**Product brief: hand tensioner for steel strapping**

**Who and why**
- Packers in warehouses, workshops and yards bind crates, pallets and bundles with flat steel strap. They need a hand tool that pulls the strap tight.
- Sealing and cutting are done with tools they already own.

**What it must work with**
- Steel strap 9 to 19 mm wide and 0.4 to 0.6 mm thick, overlapped in two layers; breaking load up to 5.9 kN.
- Loads with a flat face, on which the tool rests.
- The strap stays closed round the load after sealing, so the tool must release by hand and come off sideways.

**Targets**
- 2 kN of strap tension with no more than 200 N of hand force, on dry or waxed strap.
- Takes up a metre of slack or more, at least 20 mm per full stroke.
- Strap runs back no more than 2.5 mm when the hand eases.
- One hand opens the tool by at least 2.5 mm to admit the strap.
- If the strap is pulled to breaking, the tool survives.
- No more than 3 kg; stows in 400 x 150 x 100 mm.
- 25 mm of room for fingers wherever handles close on each other (ISO 13854).

**Duty and environment**
- Pulled to working tension many times a day, for years.
- Dust, damp, knocks, gloved hands, little maintenance.

**Business**
- 3,000 a year.
- Middle of the market: trade buyers compare prices, but expect a tool that lasts.

**Making**
- We are a general metalworking firm with machining, sheet metal, welding, grinding and heat treatment. Foundries, forges, moulders, spring makers, coaters and catalogue suppliers are within reach.

# The design

**What the strap asks for**

Two loads govern. The daily one is 2 kN of tension, many times over, so it is a fatigue load. The rare one is 5.9 kN, when the strap breaks. The hand has 200 N, and the tool must come off sideways from a closed loop of strap. Whatever holds the strap therefore has to be open on one side.

The first choice is how to pull. A slotted spindle that winds up the strap is simple, but a metre of 0.6 mm strap on a 16 mm spindle grows the roll to 32 mm, since 600 mm² of strap edge is added to the section. The torque doubles, and the roll must be unwound before the tool comes off. A toothed wheel that feeds the top layer over the bottom one has no such limit, so I take the wheel, with a toothed plug under it to hold the bottom layer.

**Getting the wheel to bite**

A spring alone could press the wheel down. If the teeth carry 0.3 of the pinch as pull, 2 kN needs 6.7 kN. Lifting that by a lever of about 270 mm, with the load 12 mm from the pivot, takes some 300 N. That is too much.

Instead I hang the wheel's shaft in a head that swings on a pivot 10 mm behind and 26 mm above the shaft. The strap drags the wheel back under the pivot and so tightens the bite. With two 0.5 mm layers in place, the contact lies 41.2 mm below the pivot and 11.9 mm in front of it, so with a holding pawl tying the wheel to the head, the pinch is 41.2 / 11.9 = 3.5 times the tension: 7 kN in use and 20.7 kN when the strap breaks. While the lever pulls, the hand takes the wheel's torque, and the pinch is only about 25.2 / 11.9 = 2.1 times the wheel's pull. The teeth must then carry nearly half the pinch, more than the 0.3 above; a test must show that they do, or the pivot must move forward. A pivot 10 mm further back would bring the ratios down to about 2.0 and 1.2 and ease every part, but the teeth would have to carry about 0.8 of the pinch as pull. I keep the strong bite and pay for it in the frame and in friction.

A torsion spring gives the first bite. Its 2.5 mm wire has a rate of about 41 N·mm per degree; wound up by an effective 30°, it gives 1.24 N·m with the head closed, and about 120 N on two 0.5 mm layers of strap. With no strap, a guard on the head stands on a 1 mm seat on the foot and keeps the wheel 0.2 mm off the plug, so the teeth do not blunt each other. Two layers of 0.4 mm still lift the head and are gripped.

**Wheel, lever and ratchet**

The wheel is 32 mm across. A 90° stroke gives four ratchet steps of 20°, which feed 22.3 mm. A 24 mm wheel would feed 16.8 mm and miss the target; a 40 mm wheel would need a quarter more hand force. With the knob 291 mm from the shaft, the tension alone asks for 2000 x 16 / 291 = 110 N. The rest of the 200 N is for the two layers, which rub on each other under the pinch.

One pawl on 18 teeth would let 5.6 mm of strap run back. Twice the teeth would halve that, but a tooth half the size under the same force has twice the bending stress, and these teeth have none to spare. So I use two holding pawls, half a tooth apart, and keep 18 stout teeth. The ratchet is 42CrMo4, hardened through to 52 HRC. It sits in a 10 mm slit in the lever's fork with the drive pawl. Tooth force pushes each pawl toward its pin and slightly into the ratchet, so load seats them.

The shaft carries a hexagon for the wheel and a square for the ratchet. At the strap's breaking load it passes 5900 x 0.016 = 94 N·m.

**One lever for pulling, release and opening**

A separate release handle would need a second hand or a second grip. I let the last few degrees of the lever's stroke do the work. A cam on the fork lifts both holding pawls; with the drive pawl thumbed out of the teeth, the wheel then runs free. Squeezing on, a heel on the lever meets the head's bridge and swings the head up. At 5.5° of lift a knuckle on the lever lands on the front post of the grip and prises the head the rest of the way, to 13°. The thickest strap holds the head at about 5.1°, which leaves the knuckle only 0.2 mm clear at the end of a stroke. The castings vary by more, so its seat must be 0.5 mm lower. Full lift raises the wheel 2.9 mm, which with the 0.2 mm makes 3.1 mm.

The knuckle is there for the fingers. Without it, lever and head would turn as one through all 13°, and the lever would sink much further toward the grip.

**An open throat under 7 kN**

The strap lies against a wall 10 mm thick, with 20 mm from wall to guard. The foot reaches out under the strap and the pivot boss reaches out above it, so the pinch tries to open a C. A 4 mm web and a rib carry the boss's load into the wall, and 1 mm fillets ease the corners of the throat. I estimate 460 MPa in the lower fillet at 2 kN, against a fatigue limit of about 525 MPa; this needs a test. That 14% is little for a casting, so this fillet must be shot peened; a larger one would run into the plug's thread, 1 mm from the wall.

Base, head and lever are investment cast in 42CrMo4. Cutting the base from solid would start from a block of nearly 7 kg. Welded plates would put a weld in the throat, where stress is highest. At 3,000 a year a wax die is a fair outlay, and it gives the 4 mm web, the grip and the hood without further work. In return I owe the foundry even walls, rounded corners and shapes that the die can leave. Only bores, slots and threads are machined; the three castings are quenched and tempered, their main bores ground, and then powder coated with the fits masked.

The small parts follow their wear. The feed wheel is O1 tool steel, turned, hobbed, broached and hardened to 58 HRC. The plug and pivot pin are 16MnCr5, case hardened where they wear. The pawls are milled from flat bar and hardened. The plug has an M14 x 1 thread, because the tolerances of the castings add up to more than the 0.2 mm gap; it is set in steps of a sixth of a turn, 0.17 mm, and held by a wire staple.

I buy the 45 mm ball knob, two PTFE-lined bushes, the dowel pins, the M5 set screw and the circlip. The bushes run dry, which suits dust and little care.

**Putting it together**

The plug goes into the base, the spring onto its spigot and the wheel beside the upright. The head, with its far bush pressed in, goes over them and is pinned; the set screw locks the pin. The lever, already holding drive pawl and ratchet, is lined up, and the shaft is passed through everything from the strap side. Its hexagon is 15.8 mm across corners and passes the 16 mm seat of the near bush, which is pressed in afterwards. Then come the circlip, the holding pawls with their springs and pin, the setting of the plug, its lock wire and the knob.

**Against the brief**

- Loads with a flat face: met; the sole is flat, and the lowest moving part, the head's bridge, stays 2.5 mm above it.

- Strap 9 to 19 mm wide, 0.4 to 0.6 mm thick: met; the channel is 19.9 mm at the height of the plug's teeth, and the closed gap is 0.2 mm.
- 2 kN with 200 N: missed on dry strap. On waxed or oiled strap I estimate 185 N, to be tested. The lever must grow by 50 mm, which takes off 15%; if dry strap needs more, the pivot must move back, and a test must show that the teeth still hold.
- Slack and take-up: met, without limit, at 22.3 mm a stroke.
- Run-back of 2.5 mm: missed. It is 1.7 mm after a full stroke, but about 3.1 mm when a stroke stalls just before the second pawl drops. The ratchet must have 27 teeth, which makes a step 3.7 mm and the worst case 3.7 / 2 + 0.3 = 2.2 mm. For these smaller teeth it must be half as wide again.
- Opening of 2.5 mm with one hand: met. Between wheel and plug it is 3.1 mm. Under a guard that reached down to the bare foot, a strap held level with the plug's top would have only 2.2 mm; the guard is 1 mm shorter and its seat makes that up, which gives 2.2 + 1 = 3.2 mm. With the thickest strap in, the guard's edge still stands 0.4 mm below the plug's top.
- Release by hand, and off sideways: the throat is open. I estimate 60 to 110 N on the knob to free the pawls at 2 kN, to be tested.
- Survives a breaking strap: missed by my figures, and to be tested. I estimate 1600 to 1900 MPa at a ratchet tooth's root, near the strength of the steel. The throat fillet and the mouth of the pivot bore yield at their skin, and wheel tips may chip. The ratchet must be wider still than its finer teeth ask, throat and pivot boss thicker, and the wheel's tips broader; how much has to be worked out.
- 3 kg: about 2.2 kg as drawn, which leaves 0.8 kg for the changes; to be checked. Stowage: met, about 330 x 142 x 80 mm. The longer lever makes that about 380 mm long and, if the added length runs level, no higher; the ratchet has 20 mm of width to grow into.
- 25 mm for fingers: met only on paper over the grip's flat top, which is 100 mm long, and missed ahead of it. With an arm 7 mm lower and a wide haunch at its root, lever and grip would close to about 20 mm, and 19 mm near the root. That clears a bare finger, but not the standard. As drawn, the squeezed lever stands 66.4 mm above the sole at the front of the flat and the grip 41 mm, which leaves 25.4 mm, and more behind. Casting tolerances and the lower knuckle seat can use up that 0.4 mm, so the arm must sit 2 mm higher; stowage has 8 mm to spare. Ahead of the flat, the lever still comes down to its knuckle and can pinch a finger laid there, so a guard must keep fingers out.
- Years of daily use, dust, damp, knocks and little maintenance: to be tested, and with gloves on.
- Middle-market price: not costed; the castings and their dies have to be quoted first.

Two more weak spots remain. There is no tension limiter, so a strong user can overpull. By one estimate the long pawl yields locally beside its finger at about 240 N on the knob, and the head's bridge at about 205 N; samples must settle both. A breaking strap asks for at least 5900 x 16 / 291 = 324 N, so both must be thicker. On the longer lever all these forces are 15% lower, and the present bridge would yield at 175 N. That is less than the hand's 200 N, so the lever can't grow before the bridge does; the sections of bridge and pawl have to be worked out first.

**Ratchet and bridge hold up the tool**

The model that follows still lacks the finer and wider ratchet, the thicker bridge, long pawl, throat and pivot boss, the broader wheel tips, the lower knuckle seat, the finger guard, and the longer, higher lever. Every one of them must be made before release.

design.py (build123d, millimetres) builds the pieces and their assembly, and ends with product, the parts list, where each made piece names the folder of its shop programs. Its other words: bodies: what moves as one, the first standing still; joins: how the copies of a body hold; joints: a tree, each at 0 in the pose drawn; flexible: thin and springy; stops: copies that meet at the end of a range; followers: pushed along until they touch; springs: their two ends; order: each copy with the way it comes from, and how far; show: about six seconds of the product at work; yearly: how many are made in a year; spec: the ratings, loads, sizes and flows of such a product.

FILE: design.py
"""Feed-wheel tensioner for steel strap, 9 to 19 mm wide and 0.4 to 0.6 mm thick."""
from math import acos, asin, atan2, cos, degrees, pi, radians, sin, tan

from build123d import *


# x runs from the feed shaft toward the grip, y from the strap wall away from the strap, z up from the sole.
# Points of the mechanism are (x, height over the shaft). Outlines are rows of circles (x, height, radius).
SHAFT_Z = 27.5
PIVOT = Vector(10, 26)  # behind the shaft, so that the strap's pull tightens the bite
HOLD_PIN, DRIVE_PIN = Vector(-20, -14), Vector(22, 16)
STROKE, LIFT = 90, 13  # swing of the lever and of the head
EDGE_R, BLEND_R, CHAMFER, SIDE_PLAY, RUN_PLAY = 1.5, 0.8, 0.5, 0.2, 0.05

# Head
NEAR_CHEEK, FAR_CHEEK, OUTRIGGER = (-24, -16), (11, 19.5), (38.5, 44)
STRAP_ROOM, STRAP_ROOF = 20, -12.5  # channel from the wall to the guard, for 19 mm strap
GUARD_X, GUARD_SEAT = -9.5, 1  # the guard stands on a raised seat, so that the strap has room under it when the head is up
HOOD_X, HOOD_LIP, HOOD_BACK, EAR_R, CHEEK_R, LUG_R, NOTCH_W = -28, 11, -5.5, 12, 14.5, 7, 5
BRIDGE_X, BRIDGE_Z = 7, -25  # under the ratchet; the lever's heel meets its rear face

# Shaft and pins
JOURNAL_D, BUSH_D, BUSH_L, PIVOT_D = 14, 16, 8, 12  # wrapped bushes ISO 3547, 14 x 16 x 8
FAR_D, SHAFT_END = 10, 47
HEX_AF, HEX_D, HEX_R, SQUARE_AF, SQUARE_R, FLAT_PLAY = 14.5, 15.8, 0.5, 11, 1, 0.12  # the hexagon passes through a bush's seat
HEX_Y = -15.7, -4.5  # ends well inside the wheel, clear of the base
CLIP_GROOVE_D, CLIP_GROOVE_W, CLIP_T = 9.6, 1.1, 1  # for a circlip DIN 471 10 x 1
PIN_D, PIN_HOLE, SLIP_HOLE, PAWL_HOLE, HOLD_PIN_L = 6, 5.99, 6.03, 6.1, 32  # dowel pins ISO 8734
SET_SCREW_D, SET_SCREW_L, SET_SCREW_PITCH, SET_SCREW_Y = 5, 8, 0.8, (NEAR_CHEEK[0] + FAR_CHEEK[1]) / 2
PIVOT_L, WAIST_D, WAIST_W = FAR_CHEEK[1] - NEAR_CHEEK[0], 10, 5.5  # the set screw's tip stands in the pin's waist

# Feed wheel, gripper plug and ratchet
WHEEL_MODULE, WHEEL_TEETH, WHEEL_FLANK, WHEEL_TIP, WHEEL_ROWS, WHEEL_W, WHEEL_GROOVE = 0.5, 62, 25, 0.04, 8, 13, 1
WHEEL_R, BITE_GAP = WHEEL_MODULE * (WHEEL_TEETH + 2) / 2, 0.2
PLUG_D, PLUG_PITCH, PLUG_Y, PLUG_Z, PLUG_CHAMFER = 14, 1, -8, 0.5, 0.8
PLUG_H = SHAFT_Z - WHEEL_R - BITE_GAP - PLUG_Z
PLUG_TOOTH, PLUG_GROOVE, PLUG_ROWS, PLUG_SLOTS, SLOT_W, SLOT_H = 1.6, 0.75, 8, 3, 3, 2.4
LOCK_WIRE, LOCK_SPAN, LOCK_LEG, LOCK_BEND_R, LOCK_Z, LOCK_HOLE, LOCK_LEAN = 1.2, 19, 3.5, 2, 1.5, 2, 12
RATCHET_TEETH, RATCHET_R, GAP_R, GAP_FILLET, TIP_LAND = 18, 18, 16.8, 1.3, 6.5
TOOTH = 360 / RATCHET_TEETH

# Lever
LEVER_Y, FORK_W, FORK_GAP = 29, 18, 10
EYE_R, CAM_R, HEEL_Z = 12.5, 18.4, -23.5  # the step from eye to cam lifts the holding pawls
CAM_FACE = degrees(atan2(HOLD_PIN.Y, HOLD_PIN.X))  # with the lever home, the step points at their pin
KNUCKLE, KNUCKLE_R = Vector(40.5, 8), 2.5  # the lever's fulcrum on the grip's post; it keeps finger room over the grip
LAND, SEAT_SLOPE = 5.5, 5  # the head's lift when the knuckle lands, just past the thickest strap, and the slope of its seat
SLOT_END = Vector(26, 41)
FORK_FRONT = Vector(3, 11.5), Vector(12, 28.5)  # the edge that meets the stop
ARM_END, ARM_ANGLE, ARM_L = Vector(251.5, 87), 9.5, 215  # high enough for 25 mm of finger room over the grip
ARM_ROOT, ARM_TIP, ARM_DRAFT = (9.3, 9.5), (6.5, 6), 8  # half width at the top, half height
NECK_D, NECK_L, COLLAR_D, COLLAR_L = 17, 7, 19, 3
KNOB_D, KNOB_AT = 45, 25
KNOB_THREAD, KNOB_PITCH, KNOB_DEPTH, STUD_L, STUD_LEAD, RELIEF_D, RELIEF_L = 12, 1.75, 18, 16, 1.2, 9.5, 3.15  # M12 for the knob

# Pawls and springs
HOLD_W, PAWL_EYE_R, RECESS, LIP, ROOT_R, TAIL = 9.1, 5.5, 3, 1.5, 0.5, (11.5, 40.5, 3.7)  # eyes and spring recesses
DRIVE_EYE_R, DRIVE_BLEND_R = 8, 10  # the drive pawl swells round its pin, between the ratchet and the floor of the slit
FINGER_W, FINGER_AT, FINGER_R, SPUR = 4.1, 7.3, 6, (3.4, -7, 1.5)  # a holding pawl's finger rides the cam, its spur meets the bridge
LONG_LIFT, SHORT_LIFT, SPUR_ROOM = 10.5, 13.5, 5  # the cam lifts them clear of the teeth, and they can swing so much further
LONG_FACE, CLICK = 175, 6  # angle of the long pawl's working face, and the lever's angle at which it takes the load
SHORT_FACE, DRIVE_FACE = LONG_FACE + TOOTH / 2, LONG_FACE - CLICK - 9 * TOOTH
SEATED, DROP_ROOM = 0.4, 1  # the drive pawl's lift in its gap, and its distance from the tooth
PAWL_SPRING = dict(wire=0.6, radius=3.6, pitch=0.7, start=15, coil=1120, legs=(10, 8))
DRIVE_SPRING_TURN, THUMB_LIFT = 30, 33.7  # the thumb lifts the drive pawl until it meets the floor of the slit
HEAD_SPRING = dict(wire=2.5, radius=12.2, pitch=2.6, start=200, coil=785, legs=(11.5, 13), hook=(5.2, 95, 5))
HEAD_SPRING_Y = 9.45

# Base
FOOT_X, FOOT_Y, FOOT_T, FOOT_R, FOOT_CHAMFER = (-28, 47.5), -28, 8, 4, 1.5
WALL_T, BLOCK_H, GROOVE_X, GROOVE_H, GROOVE_DEPTH = 10, 23.5, (16, 43), 4.5, 1.2
BOSS_R, SPIGOT_R = 11, 10.25
THROAT_R, THROAT_L = 1, 44  # fillets where foot and web meet the strap wall, which the pinch bends
WEB_Y, RIB_Y, SHOULDER_Z, WINDOW_W, SOLE_X = (-2.5, 1.5), -12, 39, 15.5, 13
PAD_TOP, PAD_H, PAD_SPREAD = (18, 31.4), 2.8, 4  # ramp round the plug; it ends above the foot of the plug's chamfer
GRIP_Y, GRIP_TOP, GRIP_T, RAIL_T, RAIL_CHAMFER = (21.5, 36.5), 41, 8, 6, 1.2
GRIP_X, GRIP_R, HAND_X, HAND_R = (34, 178), 23, (49, 170.5), 13.5
TOE_X, TOE_Y, STEP_H, SADDLE_H = (156, 182), -27, 16, 11
RAMP = (0, 164, 6, 0.5), (20, 157.5, 7, 0.5), (31, 153.5, 16, 20), (GRIP_Y[1], 153.5, 16, 20)  # y, top edge, run, blend

UP = Align.CENTER, Align.CENTER, Align.MIN


def polar(radius, angle):
    return Vector(radius, 0).rotate(Axis.Z, angle)


def side(y, at=(0, 0)):
    """The side view's plane at y; its normal points to the strap side."""
    x, z = tuple(at)[:2]
    return Plane((x, y, z), x_dir=(1, 0, 0), z_dir=(0, -1, 0))


def circle(centre, radius=0):
    return centre.X, centre.Y, radius


def turned(angle, *circles):
    return [circle(Vector(x, z).rotate(Axis.Z, angle), radius) for x, z, radius in circles]


def tangent(a, b):
    """Ends of the straight run from circle a to circle b."""
    way = Vector(b[:2]) - Vector(a[:2])
    out = way.normalized().rotate(Axis.Z, -degrees(acos((a[2] - b[2]) / way.length)))
    return Vector(a[:2]) + out * a[2], Vector(b[:2]) + out * b[2]


def outline(*circles):
    """The face inside a belt laid anticlockwise round circles; a negative radius is a hollow, 0 a corner."""
    runs = [tangent(a, b) for a, b in zip(circles, circles[1:] + circles[:1])]
    with BuildLine() as rim:
        for (start, end), (following, _) in zip(runs, runs[1:] + runs[:1]):
            Line(start, end)
            if (following - end).length > 1e-6:
                TangentArc(end, following, tangent=end - start)
    return Face(Wire(rim.edges()))


def plate(circles, near, far, round_at=(), radius=EDGE_R):
    """A side view drawn out from y = near to far, with its edges rounded at the given y."""
    with BuildPart() as solid:
        with BuildSketch(side(far)):
            add(outline(*circles))
        extrude(amount=far - near)
        for y in round_at:
            fillet(solid.edges().filter_by_position(Axis.Y, y - 0.01, y + 0.01), radius)
    return solid.part


def bore(at, d, near, far):
    return Solid.make_cylinder(d / 2, far - near, side(far, at))


def edges_at(part, *points):
    return [part.edges().sort_by_distance(point)[0] for point in points]


def leg(spring, end, along=0):
    """A point on the bearing side of a torsion spring's first (0) or last (1) leg, from the coil's centre."""
    angle = spring["start"] + end * spring["coil"]
    return Vector(spring["radius"] + spring["wire"] / 2, along if end else -along).rotate(Axis.Z, angle)


def on_arm(back, up):
    """A point of the side view, measured back from the collar's face and up from the arm's axis."""
    return ARM_END + Vector(-back, up).rotate(Axis.Z, ARM_ANGLE)


def under_top(back, radius=0):
    """A circle that touches the arm's top face from below."""
    root, tip = on_arm(ARM_L, ARM_ROOT[1]), on_arm(NECK_L, ARM_TIP[1])
    way = (root - tip).normalized()
    return circle(tip + way * (back - NECK_L) + way.rotate(Axis.Z, 90) * radius, radius)


def on_seat(x, radius):
    """A circle that touches the knuckle's seat."""
    return x, LANDED.Y + (x - LANDED.X) * tan(radians(SEAT_SLOPE)) - (KNUCKLE_R + radius) / cos(radians(SEAT_SLOPE)), radius


SHAFT = Vector(0, SHAFT_Z)
BOSS = SHAFT + PIVOT
LIFTED, LANDED = BOSS - PIVOT.rotate(Axis.Z, -LIFT), BOSS + (KNUCKLE - PIVOT).rotate(Axis.Z, -LAND)  # the shaft at full lift; the knuckle as it lands

GIVE = LIFT + SEAT_SLOPE + degrees(asin((LANDED - LIFTED).rotate(Axis.Z, -SEAT_SLOPE).Y / KNUCKLE.length) - atan2(KNUCKLE.Y, KNUCKLE.X))
BOSS_Y = NEAR_CHEEK[1] + 2 * SIDE_PLAY, FAR_CHEEK[0] - 2 * SIDE_PLAY
FORK_Y = LEVER_Y - FORK_W / 2, LEVER_Y + FORK_W / 2
GAP_Y = LEVER_Y - FORK_GAP / 2, LEVER_Y + FORK_GAP / 2
RATCHET_W = FORK_GAP - 2 * SIDE_PLAY
SLOT_FLOOR = DRIVE_PIN + leg(PAWL_SPRING, 0, PAWL_SPRING["legs"][0]).rotate(Axis.Z, DRIVE_SPRING_TURN)  # the spring bears here
ARM = Plane((ARM_END.X, LEVER_Y, ARM_END.Y), x_dir=(0, 1, 0), z_dir=(cos(radians(ARM_ANGLE)), 0, sin(radians(ARM_ANGLE))))


def flare(circles, left, right):
    """The blend, from x = left to right, with which a plate runs into a post of the grip."""
    y = GRIP_Y[0]
    with BuildPart() as blend:
        add([plate(circles, y - 2 * EDGE_R, y), plate([(x, z, radius + EDGE_R) for x, z, radius in circles], y, y + EDGE_R)])
        with Locations((left, 0, 0)):
            Box(right - left, GRIP_Y[1], GRIP_TOP, align=Align.MIN, mode=Mode.INTERSECT)
        fillet(edges_at(blend, ((left + right) / 2, y, SADDLE_H)), EDGE_R - 0.1)
    return blend.part


def base_casting():
    (front, back), (near, far), (toe, tail) = FOOT_X, GRIP_Y, TOE_X
    with BuildPart() as foot:
        with BuildSketch():
            add(outline((front + FOOT_R, FOOT_Y + FOOT_R, FOOT_R), (back - FOOT_R, FOOT_Y + FOOT_R, FOOT_R), (back, 2, 0), (front, 2, 0)))
        extrude(amount=FOOT_T)
        chamfer(foot.edges().group_by(Axis.Z)[-1].sort_by(Axis.Y)[:-1], FOOT_CHAMFER)
        with BuildSketch(Plane.XY.offset(FOOT_T)), Locations((GUARD_X, NEAR_CHEEK[0] + 1.3)):  # seat for the head's guard
            RectangleRounded(8, 4.8, 1.5)
        extrude(amount=GUARD_SEAT)
        chamfer(foot.edges().group_by(Axis.Z)[-1], CHAMFER)
    with BuildPart() as rail:  # runs on into the rear foot
        with BuildSketch():
            add(outline((back, far, 0), (back, near, 0), (toe - 15, near - 10, -10), (toe + 11.5, TOE_Y + 2.5, 2.5),
                        (tail - 2.5, TOE_Y + 2.5, 2.5), (tail, 0, 0), (HAND_X[1], 0, 0), (HAND_X[1], far, 0)))
        extrude(amount=RAIL_T)
        top = rail.edges().group_by(Axis.Z)[-1]
        chamfer([e for e in top if back < e.center().X < HAND_X[1] or e.center().Y < -1], RAIL_CHAMFER)
    with BuildPart() as grip:
        hand_z = GRIP_TOP - GRIP_T - HAND_R
        seat = (46, 37, 2), on_seat(41, -3), on_seat(GRIP_X[0] + 2, 2)  # for the lever's knuckle
        add(plate([(GRIP_X[0], 0, 0), (HAND_X[0], 0, 0), (HAND_X[0] + HAND_R, hand_z, -HAND_R), (HAND_X[1] - HAND_R, hand_z, -HAND_R),
                   (HAND_X[1] - 7, SADDLE_H + 5, -7), (HAND_X[1] - 7, 0, 0), (GRIP_X[1], 0, 0), (GRIP_X[1] - GRIP_R, GRIP_TOP - GRIP_R, GRIP_R),
                   (53, GRIP_TOP - 15, 15), *seat], near, far))
        fillet([e for e in grip.edges().filter_by(Plane.XZ) if e.center().Z > RAIL_T], EDGE_R)
    with BuildPart() as pad:  # leads the strap up onto the plug, and blends with the foot into the wall
        with BuildSketch(Plane.XY.offset(FOOT_T)):
            RectangleRounded(PAD_TOP[0] + 2 * PAD_SPREAD, PAD_TOP[1] + 2 * PAD_SPREAD, 8 + PAD_SPREAD)
        with BuildSketch(Plane.XY.offset(FOOT_T + PAD_H)):
            RectangleRounded(*PAD_TOP, 8)
        loft()
        split(bisect_by=Plane.XZ)
        Box(THROAT_L, STRAP_ROOM, FOOT_T, align=(Align.CENTER, Align.MAX, Align.MIN))
        Box(THROAT_L, WALL_T / 2, FOOT_T + GROOVE_H, align=(Align.CENTER, Align.MIN, Align.MIN))
        ramp = (PAD_TOP[0] + PAD_SPREAD) / 2
        fillet(edges_at(pad, *[(x, 0, FOOT_T + PAD_H / 2) for x in (-GROOVE_X[0], -ramp, 0, ramp, GROOVE_X[0])]), THROAT_R)
    corner, hollow = (back - 2, BLOCK_H - 2, 2), (39, BLOCK_H + 5, -5)
    arch = [circle(BOSS, BOSS_R - 0.7), (-7, 50, 2.5), (-9.5, 30, 10)]  # runs on under the hood
    with BuildPart() as upright:  # its near face guides the strap
        add(plate([(front, 0, 0), (back, 0, 0), corner, hollow, *arch, (-36, 26, -16), (front + 3, FOOT_T - 0.5, 3)], 0, WALL_T))
        fillet([e for e in upright.edges().filter_by(Plane.XZ) if e.center().Z > 0], 1)
    tie = [(BOSS.X, 0, 0), (back, 0, 0), corner, hollow, arch[0]]
    step = [(toe + 8, 0, 0), (tail, 0, 0), (tail - 1, STEP_H - 1, 1), (tail - 5, STEP_H - 1.5, 1.5), (tail - 13, SADDLE_H + 6, -6), (toe + 8, SADDLE_H, 0)]
    with BuildPart() as block:  # ties the upright to the grip
        add(plate(tie, WALL_T - EDGE_R, near + EDGE_R))
        lip = GRIP_X[0] - 2 * ROOT_R  # stands ahead of the post, so that the die can leave it
        with BuildSketch(), Locations((lip, WALL_T)):
            RectangleRounded(40, 40, 4, align=(Align.MAX, Align.MIN))
        extrude(amount=70, mode=Mode.SUBTRACT)
        fillet(edges_at(block, (lip, (WALL_T + near) / 2, 29)), ROOT_R)
    with BuildPart() as base:
        add([foot.part, rail.part, grip.part, upright.part, block.part])
        # the sole runs on behind the lever's eye
        add(plate([(SOLE_X, 0, 0), (GRIP_X[0], 0, 0), (GRIP_X[0], RAIL_T, 0), (SOLE_X + 3, RAIL_T - 3, 3)], WALL_T - EDGE_R, far))
        # web beside the wheel and rib behind it, which carry the pinch from the pivot boss into the upright
        roof = SHAFT_Z + STRAP_ROOF
        add(plate([(-13, roof + 4, 4), (22, roof + 4, 4), (24, 32, 5), *[(x, z, r - 1.1) for x, z, r in arch]], WEB_Y[0], 0))
        boss = add(bore(BOSS, 2 * BOSS_R, BOSS_Y[0], WEB_Y[1]))
        fillet(edges_at(base, (BOSS.X, WEB_Y[0], BOSS.Y - BOSS_R)), EDGE_R)
        add(plate([(14, roof, 0), (19, roof + 4, 4), (18.5, 34, 6), circle(BOSS, BOSS_R - 2.5)], RIB_Y, WEB_Y[0]))
        add(plate([circle(centre, WHEEL_R + EDGE_R) for centre in (SHAFT, LIFTED)], RIB_Y, WEB_Y[0], WEB_Y[:1]) - boss, mode=Mode.SUBTRACT)
        add(pad.part)
        fillet(edges_at(base, (0, 0, roof)), THROAT_R)
        left, right = GROOVE_X
        nose = left + GROOVE_H / 2, FOOT_T + GROOVE_H / 2, GROOVE_H / 2  # the groove's front end
        add(plate([nose, (right + 2, FOOT_T, 0), (right - 2, FOOT_T + GROOVE_H, 0)], -THROAT_R, GROOVE_DEPTH, [GROOVE_DEPTH], BLEND_R), mode=Mode.SUBTRACT)
        # the spring sits on the spigot of the pivot boss, and bears on the shoulder; its recess runs out clear of the upper leg
        recess_r = BOSS.Y - SHOULDER_Z
        run_out = BOSS + Vector(recess_r, -20).rotate(Axis.Z, HEAD_SPRING["start"])
        add(plate([circle(BOSS, recess_r), (40, SHOULDER_Z, 0), (40, 70, 0), circle(run_out)], WEB_Y[1], WALL_T, WEB_Y[1:]), mode=Mode.SUBTRACT)
        add(bore(BOSS, 2 * SPIGOT_R, WEB_Y[1], BOSS_Y[1]))
        # window for the shaft; its front end stops the lift
        end = LIFTED + (SHAFT - LIFTED).normalized() * (WINDOW_W - JOURNAL_D + RUN_PLAY) / 2
        add(plate([circle(SHAFT, WINDOW_W / 2), circle(end, WINDOW_W / 2)], WEB_Y[0], WALL_T), mode=Mode.SUBTRACT)
        # stepped block on the rear foot; its ramp runs along the foot's slanted edge, and sweeps down into the rail
        add(plate(step, 0, far))
        for y, top, run, blend in RAMP:
            with BuildSketch(side(y)):
                add(outline((top - run - 0.1, RAIL_T - 0.2, 0), (top, 1, 0), (tail - 13, 1, 0), (tail - 13, SADDLE_H, 0), (top, SADDLE_H, 0), (top - run, RAIL_T - 0.2 + blend, -blend)))
        loft(ruled=True)
        fillet(edges_at(base, (toe + 12, 0, RAIL_T), (tail - 3, 0, STEP_H)), BLEND_R)
        add([flare(tie, GRIP_X[0] + EDGE_R, HAND_X[0] + 1), flare(step, HAND_X[1], GRIP_X[1])])
    return base.part


def make_base():
    with BuildPart() as base:
        add(base_casting())
        add(bore(BOSS, PIVOT_D, *BOSS_Y), mode=Mode.SUBTRACT)
        with Locations((BOSS.X, SET_SCREW_Y, BOSS.Y)):
            Cylinder(SET_SCREW_D / 2, BOSS_R + 1, align=UP, mode=Mode.SUBTRACT)
        with Locations((0, PLUG_Y, 0)):  # plug thread and the seat of its lock wire
            Cylinder(PLUG_D / 2, FOOT_T + PAD_H, align=UP, mode=Mode.SUBTRACT)
            with GridLocations(LOCK_SPAN, 0, 2, 1):
                Cylinder(LOCK_HOLE / 2, LOCK_Z + LOCK_BEND_R + LOCK_LEG + 0.9, align=UP, mode=Mode.SUBTRACT)
        with BuildSketch(Plane((0, PLUG_Y, 0))):
            SlotCenterToCenter(LOCK_SPAN, SLOT_W)
        extrude(amount=LOCK_Z + LOCK_BEND_R, mode=Mode.SUBTRACT)
    return base.part

def head_casting():
    """About the shaft's axis."""
    top, floor, deck = PIVOT.Y + EAR_R, BRIDGE_Z, HOLD_PIN + leg(PAWL_SPRING, 0, 6.7)
    ridge, brow = (-7, top - 5, 5), (HOOD_X + 3, 17, 3)
    crown = [(0, 0, CHEEK_R), (CHEEK_R + 8, 10, -8), circle(PIVOT, EAR_R), ridge, brow]
    guard = (GUARD_X, FOOT_T + GUARD_SEAT - SHAFT_Z + 2.5, 2.5)  # stands on its seat on the foot, so that the wheel stays off the plug
    keel = [(-14, floor + 3, 3), (BRIDGE_X, floor + 3, 3)]
    with BuildPart() as head:
        add(plate([guard, *crown, (HOOD_X + 3, HOOD_LIP + 2, 3)], *NEAR_CHEEK, round_at=NEAR_CHEEK))
        with Locations((0, -STRAP_ROOM, STRAP_ROOF)):
            Box(50, 10, 10, align=(Align.CENTER, Align.MIN, Align.MAX), mode=Mode.SUBTRACT)
        add(plate([*keel, *crown, (HOOD_X + 5, HOLD_PIN.Y, 5)], *FAR_CHEEK, round_at=FAR_CHEEK))
        add(plate([(HOOD_X, HOOD_LIP, 0), (HOOD_X + 6, HOOD_LIP, 0), (HOOD_BACK, 30, 0), (HOOD_BACK, top, 0), ridge, brow], NEAR_CHEEK[1] - EDGE_R, FAR_CHEEK[0] + EDGE_R))
        # notch in which the spring hooks over the hood
        knee_r = HEAD_SPRING["hook"][0] - HEAD_SPRING["wire"] / 2
        knee = PIVOT + leg(HEAD_SPRING, 0, HEAD_SPRING["legs"][0]) + polar(knee_r, HEAD_SPRING["start"])
        add(plate([circle(PIVOT + leg(HEAD_SPRING, 0)), (0, top + 2, 0), (-20, top + 2, 0), (-20, 29.5, 0), circle(knee, -knee_r)],
                  FAR_CHEEK[0] - NOTCH_W, FAR_CHEEK[0]), mode=Mode.SUBTRACT)
        # bridge and outrigger, which carry the far ends of shaft and pawl pin; the pawl springs bear on the bridge
        add(plate([circle(deck), circle(HOLD_PIN + leg(PAWL_SPRING, 0, 11)), (-11, floor, 0), (BRIDGE_X, floor, 0), (BRIDGE_X, deck.Y, 0)],
                  FAR_CHEEK[1] - EDGE_R, OUTRIGGER[0]))
        add(plate([*keel, (0, 0, 10.5), circle(HOLD_PIN, LUG_R)], *OUTRIGGER, round_at=OUTRIGGER[1:]))
        # stop for the lever's up stroke
        inner, outer = (p.rotate(Axis.Z, STROKE) for p in FORK_FRONT)
        low, high = (inner + (outer - inner) * share for share in (0.4, 0.7))
        add(plate([circle(low), circle(high), (-25, high.Y, 0), (-25, 4, 0), (low.X, 4, 0)], FAR_CHEEK[1], GAP_Y[0] - SIDE_PLAY))
        fillet(edges_at(head, (0, -STRAP_ROOM, STRAP_ROOF), *[(-14, y, 20) for y in (NEAR_CHEEK[1], FAR_CHEEK[0])],
                        *[(0, y, deck.Y) for y in (FAR_CHEEK[1], OUTRIGGER[0])]), BLEND_R)
    return head.part

def make_head():
    with BuildPart() as head:
        add(head_casting())
        add([bore(PIVOT, PIVOT_D, NEAR_CHEEK[0], FAR_CHEEK[1]), bore((0, 0), BUSH_D, NEAR_CHEEK[0], FAR_CHEEK[1]), bore((0, 0), FAR_D, *OUTRIGGER)], mode=Mode.SUBTRACT)
        # the pawl pin is tight in the cheek alone, and is driven out from the strap side with the head lifted
        add([bore(HOLD_PIN, PIN_HOLE, *FAR_CHEEK), bore(HOLD_PIN, SLIP_HOLE, *OUTRIGGER)], mode=Mode.SUBTRACT)
    return head.part


def lever_casting():
    """About the shaft's axis."""
    with BuildPart() as arm:
        for back, (half, high) in ((ARM_L, ARM_ROOT), (NECK_L - 1, ARM_TIP)):
            with BuildSketch(ARM.offset(-back)), Locations((0, high + 1)):
                Trapezoid(2 * half, 36, 90 - ARM_DRAFT, rotation=180, align=(Align.CENTER, Align.MIN))
        loft(ruled=True)
        throat = circle(on_arm(198, -23.5), -15)
        add(plate([circle(on_arm(NECK_L - 1, -ARM_TIP[1])), under_top(NECK_L - 1), under_top(196), (38, 47, 0), (38, 24, 0), throat], *FORK_Y), mode=Mode.INTERSECT)
        flanks = arm.faces().sort_by(Axis.Y)
        fillet([e for f in (flanks[0], flanks[-1]) for e in f.edges() if e.length > 30], EDGE_R)
    inner, outer = FORK_FRONT
    along = (outer - inner).normalized()
    out = along.rotate(Axis.Z, 90)
    eye, back = (0, 0, EYE_R), (11, -19, 3)
    knuckle = (35, 3.5, -2), circle(KNUCKLE, KNUCKLE_R), (42, 13, -2)
    with BuildPart() as lever:
        add(plate([eye, (5, -16.5, -3), back, *knuckle, (34, 22, 10), (68, 37.5, -24), under_top(189, 1.7), under_top(198, 28),
                   circle(outer - along * 3.5 - out * 6, 6), circle(inner + along * 7 + out * 6, -6)], *FORK_Y, round_at=FORK_Y))
        # cam and heel, with square edges
        step = turned(CAM_FACE, (EYE_R + BLEND_R, -BLEND_R, -BLEND_R), (CAM_R - 1.3, 1.3, 1.3))
        add(plate([eye, *step, (0, 0, CAM_R), (BRIDGE_X - 1, -18.5, -1), (BRIDGE_X + 1.5, HEEL_Z + 1.5, 1.5), back], *FORK_Y))
        add(arm.part)
        with BuildSketch(ARM.offset(-NECK_L)):
            Circle(NECK_D / 2)
        extrude(amount=NECK_L - COLLAR_L)
        with BuildSketch(ARM.offset(-COLLAR_L)):
            Circle(COLLAR_D / 2)
        extrude(amount=COLLAR_L)
        fillet([e for e in lever.edges().filter_by(GeomType.CIRCLE) if abs(e.radius - COLLAR_D / 2) < 0.01], BLEND_R)
        fillet(edges_at(lever, ARM.offset(-NECK_L).origin), BLEND_R)
    return lever.part


def make_lever():
    with BuildPart() as lever:
        add(lever_casting())
        with BuildSketch(Plane(ARM.origin, x_dir=ARM.z_dir, z_dir=(0, -1, 0))):  # stud for the knob
            r = KNOB_THREAD / 2
            Polygon((0, 0), (STUD_L, 0), (STUD_L, r - STUD_LEAD), (STUD_L - STUD_LEAD, r), (RELIEF_L, r), (RELIEF_L, RELIEF_D / 2), (0, RELIEF_D / 2), align=None)
        revolve(axis=Axis(ARM.origin, ARM.z_dir))
        floor = SLOT_FLOOR - SLOT_END  # of the slit for ratchet and drive pawl
        add(plate([circle(SLOT_END - floor * 0.2), (-20, SLOT_END.Y, 0), (-20, -30, 0), circle(SLOT_END + floor * 2.2)], *GAP_Y), mode=Mode.SUBTRACT)
        add([bore((0, 0), JOURNAL_D, FORK_Y[0], LEVER_Y), bore((0, 0), FAR_D, LEVER_Y, FORK_Y[1]), bore(DRIVE_PIN, PIN_HOLE, *FORK_Y)], mode=Mode.SUBTRACT)
    return lever.part


SQUARE_Y = GAP_Y[0] + 0.1, GAP_Y[1] - 0.1
CLIP_Y = OUTRIGGER[1] + 0.1


def make_shaft():
    """Along y, with a hexagon for the wheel and a square for the ratchet."""
    journal, far, (start, end) = (JOURNAL_D - RUN_PLAY) / 2, (FAR_D - RUN_PLAY) / 2, HEX_Y
    with BuildPart() as shaft:
        with BuildSketch() as half:
            Polygon((0, NEAR_CHEEK[0]), (journal, NEAR_CHEEK[0]), (journal, start), (HEX_D / 2, start), (HEX_D / 2, end), (journal, end),
                    (journal, SQUARE_Y[1]), (far, SQUARE_Y[1]), (far, SHAFT_END), (0, SHAFT_END), align=None)
            chamfer([v for v in half.vertices() if v.X > 0 and v.Y in (NEAR_CHEEK[0], SHAFT_END)], CHAMFER)
            with Locations((CLIP_GROOVE_D / 2, CLIP_Y)):
                Rectangle(1, CLIP_GROOVE_W, align=Align.MIN, mode=Mode.SUBTRACT)
        revolve(axis=Axis.Y)
        for (start, end), across, sides, turn in ((HEX_Y, HEX_AF, 6, 0), (SQUARE_Y, SQUARE_AF, 4, 45)):
            with BuildSketch(side(end)):
                Circle(HEX_D)
                RegularPolygon((across - FLAT_PLAY) / 2, sides, major_radius=False, rotation=turn, mode=Mode.SUBTRACT)
            extrude(amount=end - start, mode=Mode.SUBTRACT)
    return shaft.part


def make_pivot_pin():
    with BuildPart() as pin:
        Cylinder((PIVOT_D - RUN_PLAY) / 2, PIVOT_L, align=UP)
        chamfer(pin.edges().filter_by(GeomType.CIRCLE), CHAMFER)
        with BuildSketch(Plane.XZ), Locations((WAIST_D / 2, PIVOT_L / 2)):
            Rectangle(2, WAIST_W, align=(Align.MIN, Align.CENTER))
        revolve(mode=Mode.SUBTRACT)
    return pin.part


def wheel_bore():
    return outline(*[circle(polar((HEX_AF / 2 - HEX_R) / cos(pi / 6), 60 * k), HEX_R) for k in range(6)])


def make_feed_wheel():
    """Chisel teeth that bite into the strap, cut into short points by vee grooves."""
    root_r, row = WHEEL_R - 2.25 * WHEEL_MODULE, WHEEL_W / WHEEL_ROWS
    high, low = (acos((WHEEL_R - WHEEL_MODULE) * cos(radians(WHEEL_FLANK)) / r) for r in (WHEEL_R, root_r))
    tip = WHEEL_TIP / 2
    root = root_r * (tip / WHEEL_R + tan(high) - high - tan(low) + low)  # half width of a hobbed tooth
    with BuildPart() as wheel:
        with BuildSketch():
            tooth = [(root_r, -root), (WHEEL_R, -tip), (WHEEL_R, tip), (root_r, root)]
            Polygon(*[Vector(p).rotate(Axis.Z, 360 * k / WHEEL_TEETH) for k in range(WHEEL_TEETH) for p in tooth], align=None)
            add(wheel_bore(), mode=Mode.SUBTRACT)
        extrude(amount=WHEEL_W)
        with BuildSketch(Plane.XZ), Locations(*[(WHEEL_R - WHEEL_GROOVE, row * k) for k in range(1, WHEEL_ROWS)]):
            Polygon((0, 0), polar(2, -30), polar(2, 30), align=None)
        revolve(mode=Mode.SUBTRACT)
    return wheel.part


def make_plug():
    """Pyramid teeth on top; slots below for a screwdriver and the lock wire."""
    with BuildPart() as plug:
        Cylinder(PLUG_D / 2, PLUG_H, align=UP)
        chamfer(plug.edges().filter_by(GeomType.CIRCLE), PLUG_CHAMFER)
        for plane in (Plane.XZ, Plane.YZ):
            with BuildSketch(plane), Locations((0, PLUG_H)), GridLocations(PLUG_TOOTH, 0, PLUG_ROWS, 1):
                RegularPolygon(PLUG_GROOVE, 4)
            extrude(amount=PLUG_D, both=True, mode=Mode.SUBTRACT)
        for k in range(PLUG_SLOTS):
            with BuildSketch(Plane.YZ.rotated((0, 0, 180 * k / PLUG_SLOTS))):
                RectangleRounded(SLOT_W, 2 * SLOT_H, ROOT_R)
            extrude(amount=PLUG_D, both=True, mode=Mode.SUBTRACT)
    return plug.part


def lock_path():
    """A staple whose legs lean in, so that their tips pinch the base between its two holes."""
    half = LOCK_SPAN / 2 - LOCK_BEND_R
    knee = Vector(half, LOCK_BEND_R) + polar(LOCK_BEND_R, LOCK_LEAN)
    right = [Edge.make_tangent_arc((half, 0), (1, 0), knee), Edge.make_line(knee, knee + polar(LOCK_LEG, 90 + LOCK_LEAN))]
    return Wire([Edge.make_line((-half, 0), (half, 0)), *right, *[e.mirror(Plane.YZ) for e in right]]).rotate(Axis.X, 90)


def make_lock_wire():
    path = lock_path()
    with BuildPart() as wire:
        with BuildSketch(Plane(path @ 0, z_dir=path % 0)):
            Circle(LOCK_WIRE / 2)
        sweep(path=path)
    return wire.part


def gap_centre(face):
    """The centre of the root of the gap beside the tooth face that stands at this angle."""
    return Vector(GAP_R, GAP_FILLET).rotate(Axis.Z, face)


def ratchet_outline():
    faces = [DRIVE_FACE - DROP_ROOM + k * TOOTH for k in range(RATCHET_TEETH)]
    return outline(*[c for a in faces for c in (circle(polar(RATCHET_R, a - TIP_LAND)), circle(polar(RATCHET_R, a)), circle(gap_centre(a), -GAP_FILLET))])


def make_ratchet():
    with BuildPart() as ratchet:
        with BuildSketch():
            add(ratchet_outline())
            RectangleRounded(SQUARE_AF, SQUARE_AF, SQUARE_R, mode=Mode.SUBTRACT)
        extrude(amount=RATCHET_W)
    return ratchet.part


def working_end(face, pin, lift, *beyond):
    """A pawl's hollow and nose, then the circles beyond, given as (out along its working face, behind that face, radius)."""
    circles = turned(face, (15.7, 5.4, -2.6), (GAP_R, GAP_FILLET, GAP_FILLET - 0.05), *beyond)
    return turned(lift, *[(x - pin.X, z - pin.Y, radius) for x, z, radius in circles])


PAWL_EYE = (0, 0, PAWL_EYE_R)
DRIVE_PAWL = [PAWL_EYE, circle(Vector(TAIL[:2]) - DRIVE_PIN, TAIL[2]), *working_end(DRIVE_FACE, DRIVE_PIN, SEATED, (22.5, 2.05, 2))]
FINGER = turned(CAM_FACE + 180, (6.7, -1.28, -1.3), (FINGER_AT, FINGER_R, FINGER_R), circle(Vector(FINGER_AT, FINGER_R) + polar(FINGER_R - 0.79, -65), 0.8))
HOLDING_ENDS = {"long": working_end(LONG_FACE, HOLD_PIN, LONG_LIFT, (25.2, 0.85, 0.8)),
                "short": [*working_end(SHORT_FACE, HOLD_PIN, SHORT_LIFT, (17.9, -1.25, -1.3)), (-3.4, 14.6, 0.8), (-7.8, 14.2, 0.8)]}


def holding_outlines(kind):
    """Over the ratchet, and over the fork's cheek, where a finger fills the hollow."""
    hollow, *end = HOLDING_ENDS[kind]
    return [outline(PAWL_EYE, SPUR, PAWL_EYE, *flank, *end) for flank in ([hollow], FINGER)]


def shoulder_plane(turn, z):
    """Square to the shoulder on which a pawl spring's leg bears; the recess lies on its -x side, from z up."""
    across = polar(1, PAWL_SPRING["start"] + PAWL_SPRING["coil"] + turn)
    return Plane(across * leg(PAWL_SPRING, 1).length + Vector(0, 0, z), x_dir=across, z_dir=across.cross(Vector(0, 0, 1)))


def drive_outline():
    with BuildSketch() as pawl:
        add(outline(*DRIVE_PAWL))
        Circle(DRIVE_EYE_R)
        fillet(pawl.vertices().sort_by_distance((0, 0, 0))[:4], DRIVE_BLEND_R)
    return pawl.face()


def make_drive_pawl():
    """About its pin. The side is cut back for the spring."""
    with BuildPart() as pawl:
        with BuildSketch():
            add(drive_outline())
            Circle(PAWL_HOLE / 2, mode=Mode.SUBTRACT)
        extrude(amount=RATCHET_W)
        with BuildSketch(shoulder_plane(DRIVE_SPRING_TURN, RATCHET_W - RECESS)):
            RectangleRounded(30, 10, ROOT_R, align=(Align.MAX, Align.MIN))
        extrude(amount=25, both=True, mode=Mode.SUBTRACT)
    return pawl.part


def make_holding_pawl(kind):
    """About its pin. The spring is shut in a slot, and the eye bears on the pin on both sides of the slot."""
    inner, outer = holding_outlines(kind)
    with BuildPart() as pawl:
        extrude(inner, HOLD_W, dir=(0, 0, 1))
        extrude(Pos(0, 0, HOLD_W - FINGER_W if kind == "long" else 0) * outer, FINGER_W, dir=(0, 0, 1))
        Cylinder(PAWL_HOLE / 2, HOLD_W, align=UP, mode=Mode.SUBTRACT)
        with BuildSketch(shoulder_plane(0, HOLD_W - LIP - RECESS)):
            Rectangle(30, RECESS, align=(Align.MAX, Align.MIN))
        extrude(amount=25, both=True, mode=Mode.SUBTRACT)
    return pawl.part


def spring_path(radius, pitch, start, coil, legs, hook=None, **_):
    """A torsion spring's centre line: hook (radius, angle, tip) if it has one, first leg, coil, last leg."""
    helix = Edge.make_helix(pitch, pitch * coil / 360, radius).rotate(Axis.Z, start)
    knee = helix @ 0 + polar(legs[0], start - 90)
    edges = [Edge.make_line(knee, helix @ 0), helix, Edge.make_line(helix @ 1, helix @ 1 + polar(legs[1], start + coil + 90))]
    if hook:
        bend_r, angle, tip = hook
        end, way = knee + polar(bend_r, start) - polar(bend_r, start + angle), polar(1, start + angle + 90)
        edges = [Edge.make_line(end - way * tip, end), Edge.make_tangent_arc(end, way, knee), *edges]
    return edges


def make_spring(spring):
    edges = spring_path(**spring)
    with BuildPart() as wire:
        with BuildSketch(Plane(edges[0] @ 0, z_dir=edges[0] % 0)):
            Circle(spring["wire"] / 2)
        sweep(path=Wire(edges), is_frenet=True)
    return wire.part


def make_knob():
    with BuildPart() as knob:
        with BuildSketch(Plane.XZ):
            add(outline((-NECK_D / 2, 0, 0), (NECK_D / 2, 0, 0), (0, KNOB_AT, KNOB_D / 2)))
            split(bisect_by=Plane.YZ)
        revolve()
        Cylinder(KNOB_THREAD / 2, KNOB_DEPTH, align=UP, mode=Mode.SUBTRACT)
    return knob.part


def make_bush():
    with BuildPart() as bush:
        Cylinder(BUSH_D / 2, BUSH_L, align=UP)
        Cylinder(JOURNAL_D / 2, BUSH_L, align=UP, mode=Mode.SUBTRACT)
        chamfer(bush.edges().filter_by(GeomType.CIRCLE), 0.2)
    return bush.part


def make_dowel(length):
    with BuildPart() as dowel:
        Cylinder(PIN_D / 2, length, align=UP)
        chamfer(dowel.edges().filter_by(GeomType.CIRCLE), CHAMFER)
    return dowel.part


def make_set_screw():
    with BuildPart() as screw:
        Cylinder(SET_SCREW_D / 2, SET_SCREW_L, align=(Align.CENTER, Align.CENTER, Align.MAX))
        chamfer(screw.edges().sort_by(Axis.Z)[0], 0.6)
        with BuildSketch():
            RegularPolygon(SET_SCREW_D / 4, 6, major_radius=False)
        extrude(amount=-2.4, mode=Mode.SUBTRACT)
    return screw.part


def make_circlip():
    inner = CLIP_GROOVE_D / 2
    with BuildPart() as clip:
        with BuildSketch():
            with Locations((0, 0.4)):
                Circle(inner + 1.4)
            with Locations((0, -3)):
                Rectangle(8.4, 6, align=(Align.CENTER, Align.MAX))  # lugs
            Circle(inner + 3.3, mode=Mode.INTERSECT)
            Circle(inner, mode=Mode.SUBTRACT)
            Rectangle(2.4, 10, align=(Align.CENTER, Align.MAX), mode=Mode.SUBTRACT)
            with Locations((-2.7, -6), (2.7, -6)):
                Circle(0.75, mode=Mode.SUBTRACT)
        extrude(amount=CLIP_T)
    return clip.part


def place(point, y):
    """On an axis of the mechanism, with the piece's z toward the strap side."""
    return side(y, SHAFT + Vector(point)).location


LONG_Y, SHORT_Y, DRIVE_Y = LEVER_Y - SIDE_PLAY / 2, LEVER_Y + SIDE_PLAY / 2 + HOLD_W, GAP_Y[1] - SIDE_PLAY
SPRING_SEAT = RECESS - 0.45  # from the near side of a recess to the start of its spring's coil
SPRING_PLACES = [*[place(HOLD_PIN, y - HOLD_W + LIP + SPRING_SEAT) for y in (LONG_Y, SHORT_Y)],
                 place(DRIVE_PIN, DRIVE_Y - RATCHET_W + SPRING_SEAT) * Rot(0, 0, DRIVE_SPRING_TURN)]

if __name__ == "__main__":
    on_shaft, bush, pawl_spring = Pos(0, 0, SHAFT_Z), make_bush(), make_spring(PAWL_SPRING)
    assembly = Compound(children=[
        Location() * make_base(),  # Base-1
        Pos(0, PLUG_Y, PLUG_Z) * make_plug(),  # Gripper plug-1
        Pos(0, PLUG_Y, LOCK_Z) * make_lock_wire(),  # Lock wire-1
        on_shaft * make_head(),  # Head-1
        *[place((0, 0), (near + far + BUSH_L) / 2) * bush for near, far in (NEAR_CHEEK, FAR_CHEEK)],  # Bush
        place(PIVOT, FAR_CHEEK[1]) * make_pivot_pin(),  # Pivot pin-1
        Pos(BOSS.X, SET_SCREW_Y, BOSS.Y + WAIST_D / 2 + SET_SCREW_L) * make_set_screw(),  # Set screw-1
        place(PIVOT, HEAD_SPRING_Y) * make_spring(HEAD_SPRING),  # Head spring-1
        on_shaft * make_shaft(),  # Shaft-1
        place((0, 0), (NEAR_CHEEK[1] + WEB_Y[0] + WHEEL_W) / 2) * make_feed_wheel(),  # Feed wheel-1
        place((0, 0), DRIVE_Y) * make_ratchet(),  # Ratchet-1
        place((0, 0), CLIP_Y + CLIP_GROOVE_W) * make_circlip(),  # Circlip-1
        on_shaft * make_lever(),  # Lever-1
        on_shaft * ARM.location * make_knob(),  # Ball knob-1
        place(DRIVE_PIN, DRIVE_Y) * make_drive_pawl(),  # Drive pawl-1
        place(DRIVE_PIN, FORK_Y[1]) * make_dowel(FORK_W),  # Drive pawl pin-1
        place(HOLD_PIN, LONG_Y) * make_holding_pawl("long"),  # Long pawl-1
        place(HOLD_PIN, SHORT_Y) * make_holding_pawl("short"),  # Short pawl-1
        place(HOLD_PIN, OUTRIGGER[1]) * make_dowel(HOLD_PIN_L),  # Holding pawl pin-1
        *[at * pawl_spring for at in SPRING_PLACES],  # Pawl spring
    ])


def hinge(name, on, point, way, **more):
    return {"name": name, "type": "hinge", "on": on, "moves": name, "at": list(place(point, 0).position), "axis": [0, way, 0], **more}


def hooked(copy, spring, at, first, last):
    edges = spring_path(**spring)
    return {"copy": copy, "from": [first, list((at * Pos(edges[0] @ 0)).position)], "to": [last, list((at * Pos(edges[-1] @ 1)).position)]}


def thread(male, d, pitch, start, end):
    return [{"male": male, "d": d, "pitch": pitch, "from": list(start), "to": list(end)}]


STRAP_BREAKS, PINCH = 5900, 3.5  # N in 20 x 0.5 strap; the pinch for each N of tension, with two layers under the wheel

TEAL, BLACK = "#0096b4 paint", "blackened steel"
CASE_STEEL, ALLOY_STEEL = "case-hardening steel 16MnCr5", "alloy steel 42CrMo4"
NEAR, FAR, FRONT, ABOVE, BELOW = [0, -1, 0], [0, 1, 0], [-1, 0, 0], [0, 0, 1], [0, 0, -1]
product = {
    "name": "Steel strapping tensioner",
    "yearly": 3000,
    "pieces": {
        "Base": {"folder": "base", "material": ALLOY_STEEL, "finish": "#26252b paint",
                 "threads": thread(False, PLUG_D, PLUG_PITCH, (0, PLUG_Y, 0), (0, PLUG_Y, FOOT_T + PAD_H))},
        "Head": {"folder": "head", "material": ALLOY_STEEL, "finish": TEAL},
        "Lever": {"folder": "lever", "material": ALLOY_STEEL, "finish": TEAL},
        "Shaft": {"folder": "shaft", "material": ALLOY_STEEL, "finish": BLACK},
        "Pivot pin": {"folder": "pivot_pin", "material": CASE_STEEL, "finish": "ground steel"},
        "Feed wheel": {"folder": "feed_wheel", "material": "tool steel O1", "finish": BLACK},
        "Gripper plug": {"folder": "gripper_plug", "material": CASE_STEEL, "finish": BLACK, "threads": thread(True, PLUG_D, PLUG_PITCH, (0, 0, 0), (0, 0, PLUG_H))},
        "Lock wire": {"folder": "lock_wire", "material": "spring steel", "finish": BLACK, "flexible": True},
        "Ratchet": {"folder": "ratchet", "material": ALLOY_STEEL, "finish": BLACK},
        "Drive pawl": {"folder": "drive_pawl", "material": ALLOY_STEEL, "finish": BLACK},
        "Long pawl": {"folder": "long_pawl", "material": ALLOY_STEEL, "finish": BLACK},
        "Short pawl": {"folder": "short_pawl", "material": ALLOY_STEEL, "finish": BLACK},
        "Head spring": {"folder": "head_spring", "material": "spring steel", "finish": BLACK, "flexible": True},
        "Pawl spring": {"folder": "pawl_spring", "material": "spring steel", "finish": BLACK, "flexible": True},
        "Ball knob": {"bought": "ball knob with brass insert 45 mm, M12, black", "material": "phenolic plastic", "finish": "#1e1d21 plastic", "grams": 80,
                      "threads": thread(False, KNOB_THREAD, KNOB_PITCH, (0, 0, 0), (0, 0, KNOB_DEPTH))},
        "Bush": {"bought": "wrapped composite bush 14 x 16 x 8", "material": "mild steel strip with sintered bronze and PTFE lining", "finish": "dark grey steel", "grams": 2.8},
        "Set screw": {"bought": "ISO4026 M5x8", "finish": BLACK},
        "Circlip": {"bought": "shaft circlip DIN 471 10 x 1, groove 9.6 x 1.1", "material": "spring steel", "finish": "blackened spring steel", "grams": 0.43, "flexible": True},
        "Drive pawl pin": {"bought": "hardened dowel pin 6 m6 x 18, steel, ISO 8734", "material": "hardened steel, 60 HRC", "finish": "ground steel", "grams": 4},
        "Holding pawl pin": {"bought": "hardened dowel pin 6 m6 x 32, steel, ISO 8734", "material": "hardened steel, 60 HRC", "finish": "ground steel", "grams": 7.1}},
    "bodies": {"base": ["Base-1"], "head": ["Head-1", "Bush-1", "Bush-2", "Holding pawl pin-1", "Pawl spring-1", "Pawl spring-2"],
               "lever": ["Lever-1", "Ball knob-1", "Drive pawl pin-1", "Pawl spring-3"], "wheel": ["Shaft-1", "Feed wheel-1", "Ratchet-1", "Circlip-1"],
               "drive pawl": ["Drive pawl-1"], "long pawl": ["Long pawl-1"], "short pawl": ["Short pawl-1"]},

    "joins": [["Drive pawl pin-1", "Lever-1", "press"], ["Holding pawl pin-1", "Head-1", "press"], ["Bush-1", "Head-1", "press"], ["Bush-2", "Head-1", "press"],
              ["Lock wire-1", "Base-1", "clamp"],  # by its own spring
              ["Circlip-1", "Shaft-1", "snap"]],  # pliers spread the circlip; knob and set screw also get thread locker
    # Squeezed on from home, the lever takes the head along by its heel as far as LAND, then prises it up over its knuckle.
    "joints": [hinge("head", "base", PIVOT, 1, range=[0, LIFT], after={"lever": GIVE}),  # the knuckle turns the lever by GIVE on the way
               hinge("lever", "head", (0, 0), -1, range=[0, STROKE], holds_by="hand"),
               hinge("wheel", "head", (0, 0), 1, holds_by=["Drive pawl-1", "Ratchet-1"]),  # one way only; off home, long and short pawl hold in turn
               hinge("drive pawl", "lever", DRIVE_PIN, -1, range=[-SEATED, THUMB_LIFT]),
               hinge("long pawl", "head", HOLD_PIN, -1, range=[-LONG_LIFT, SPUR_ROOM], after={"lever": STROKE / 2}),
               hinge("short pawl", "head", HOLD_PIN, -1, range=[-SHORT_LIFT, SPUR_ROOM], after={"lever": STROKE / 2})],
    "stops": [{"joint": "head", "at": 0, "between": ["Head-1", "Base-1"]}, {"joint": "head", "at": LIFT, "between": ["Shaft-1", "Base-1"]},
              *[{"joint": "lever", "at": end, "between": ["Lever-1", "Head-1"]} for end in (0, STROKE)],
              {"joint": "drive pawl", "at": THUMB_LIFT, "between": ["Drive pawl-1", "Lever-1"]},
              *[{"joint": name.lower(), "at": SPUR_ROOM, "between": [f"{name}-1", "Head-1"]} for name in ("Long pawl", "Short pawl")]],
    "followers": [{"joint": "drive pawl", "between": ["Drive pawl-1", "Ratchet-1"], "toward": -1},
                  *[{"joint": name.lower(), "between": [f"{name}-1", "Ratchet-1", "Lever-1"], "toward": -1} for name in ("Long pawl", "Short pawl")]],
    "springs": [hooked("Head spring-1", HEAD_SPRING, place(PIVOT, HEAD_SPRING_Y), "head", "base"),
                hooked("Pawl spring-1", PAWL_SPRING, SPRING_PLACES[0], "head", "long pawl"),
                hooked("Pawl spring-2", PAWL_SPRING, SPRING_PLACES[1], "head", "short pawl"),
                hooked("Pawl spring-3", PAWL_SPRING, SPRING_PLACES[2], "lever", "drive pawl")],
    "order": [{"put": ["Base-1"]},
              {"put": ["Gripper plug-1"], "from": BELOW, "travel": 15},
              {"put": ["Head spring-1"], "from": FAR, "travel": 15},
              {"put": ["Feed wheel-1"], "from": NEAR, "travel": 35},
              {"group": "head", "steps": [{"put": ["Head-1"]}, {"put": ["Bush-2"], "path": [[0, -12, 0], [35, 0, 0]]}]},
              {"put": ["@head"], "from": [-1, 0, 0.6], "travel": 80},
              {"put": ["Pivot pin-1"], "from": NEAR, "travel": 50},
              {"put": ["Set screw-1"], "from": ABOVE, "travel": 12},
              {"group": "lever", "steps": [{"put": ["Lever-1"]},
                                           {"put": ["Drive pawl-1"], "from": FRONT, "travel": 45},
                                           {"put": ["Pawl spring-3"], "from": [-0.5, 0, -1], "travel": 45},
                                           {"put": ["Drive pawl pin-1"], "from": NEAR, "travel": 22},
                                           {"put": ["Ratchet-1"], "from": FRONT, "travel": 35}]},
              {"put": ["@lever"], "from": [0.2, 0, 1], "travel": 70},
              {"put": ["Shaft-1"], "from": NEAR, "travel": 78},
              {"put": ["Bush-1"], "from": NEAR, "travel": 12},
              {"put": ["Circlip-1"], "from": FAR, "travel": 8},
              {"put": ["Long pawl-1"], "from": FRONT, "travel": 20},
              {"put": ["Short pawl-1"], "from": FRONT, "travel": 20},
              {"put": ["Pawl spring-1", "Pawl spring-2"], "from": FRONT, "travel": 20},
              {"put": ["Holding pawl pin-1"], "from": FAR, "travel": 35},
              {"put": ["Lock wire-1"], "from": BELOW, "travel": 10},  # once the plug has been set to the wheel
              {"put": ["Ball knob-1"], "from": list(ARM.z_dir), "travel": 25}],
    "show": [{"move": {"head": LAND}, "seconds": 0.3}, {"move": {"head": LIFT, "lever": GIVE}, "seconds": 0.4},
             {"move": {"head": LAND, "lever": 0}, "seconds": 0.4}, {"move": {"head": 0}, "seconds": 0.3},
             {"move": {"lever": 4 * TOOTH}, "seconds": 1}, {"move": {"lever": CLICK, "wheel": 4 * TOOTH - CLICK}, "seconds": 1.2},
             {"move": {"lever": 4 * TOOTH + CLICK}, "seconds": 1}, {"move": {"lever": 0, "wheel": 8 * TOOTH}, "seconds": 1.4}],
    "spec": {"size": [330, 80, 142], "grams": 2200,
             "loads": [{"joint": "lever", "newtons": 200}, {"joint": "wheel", "newton_metres": STRAP_BREAKS * WHEEL_R / 1000},
                       # the pinch; the pivot boss takes the same force upward, through web and rib
                       {"on": "Gripper plug-1", "newtons": PINCH * STRAP_BREAKS, "way": BELOW, "at": [0, PLUG_Y, PLUG_Z + PLUG_H]}]},
}
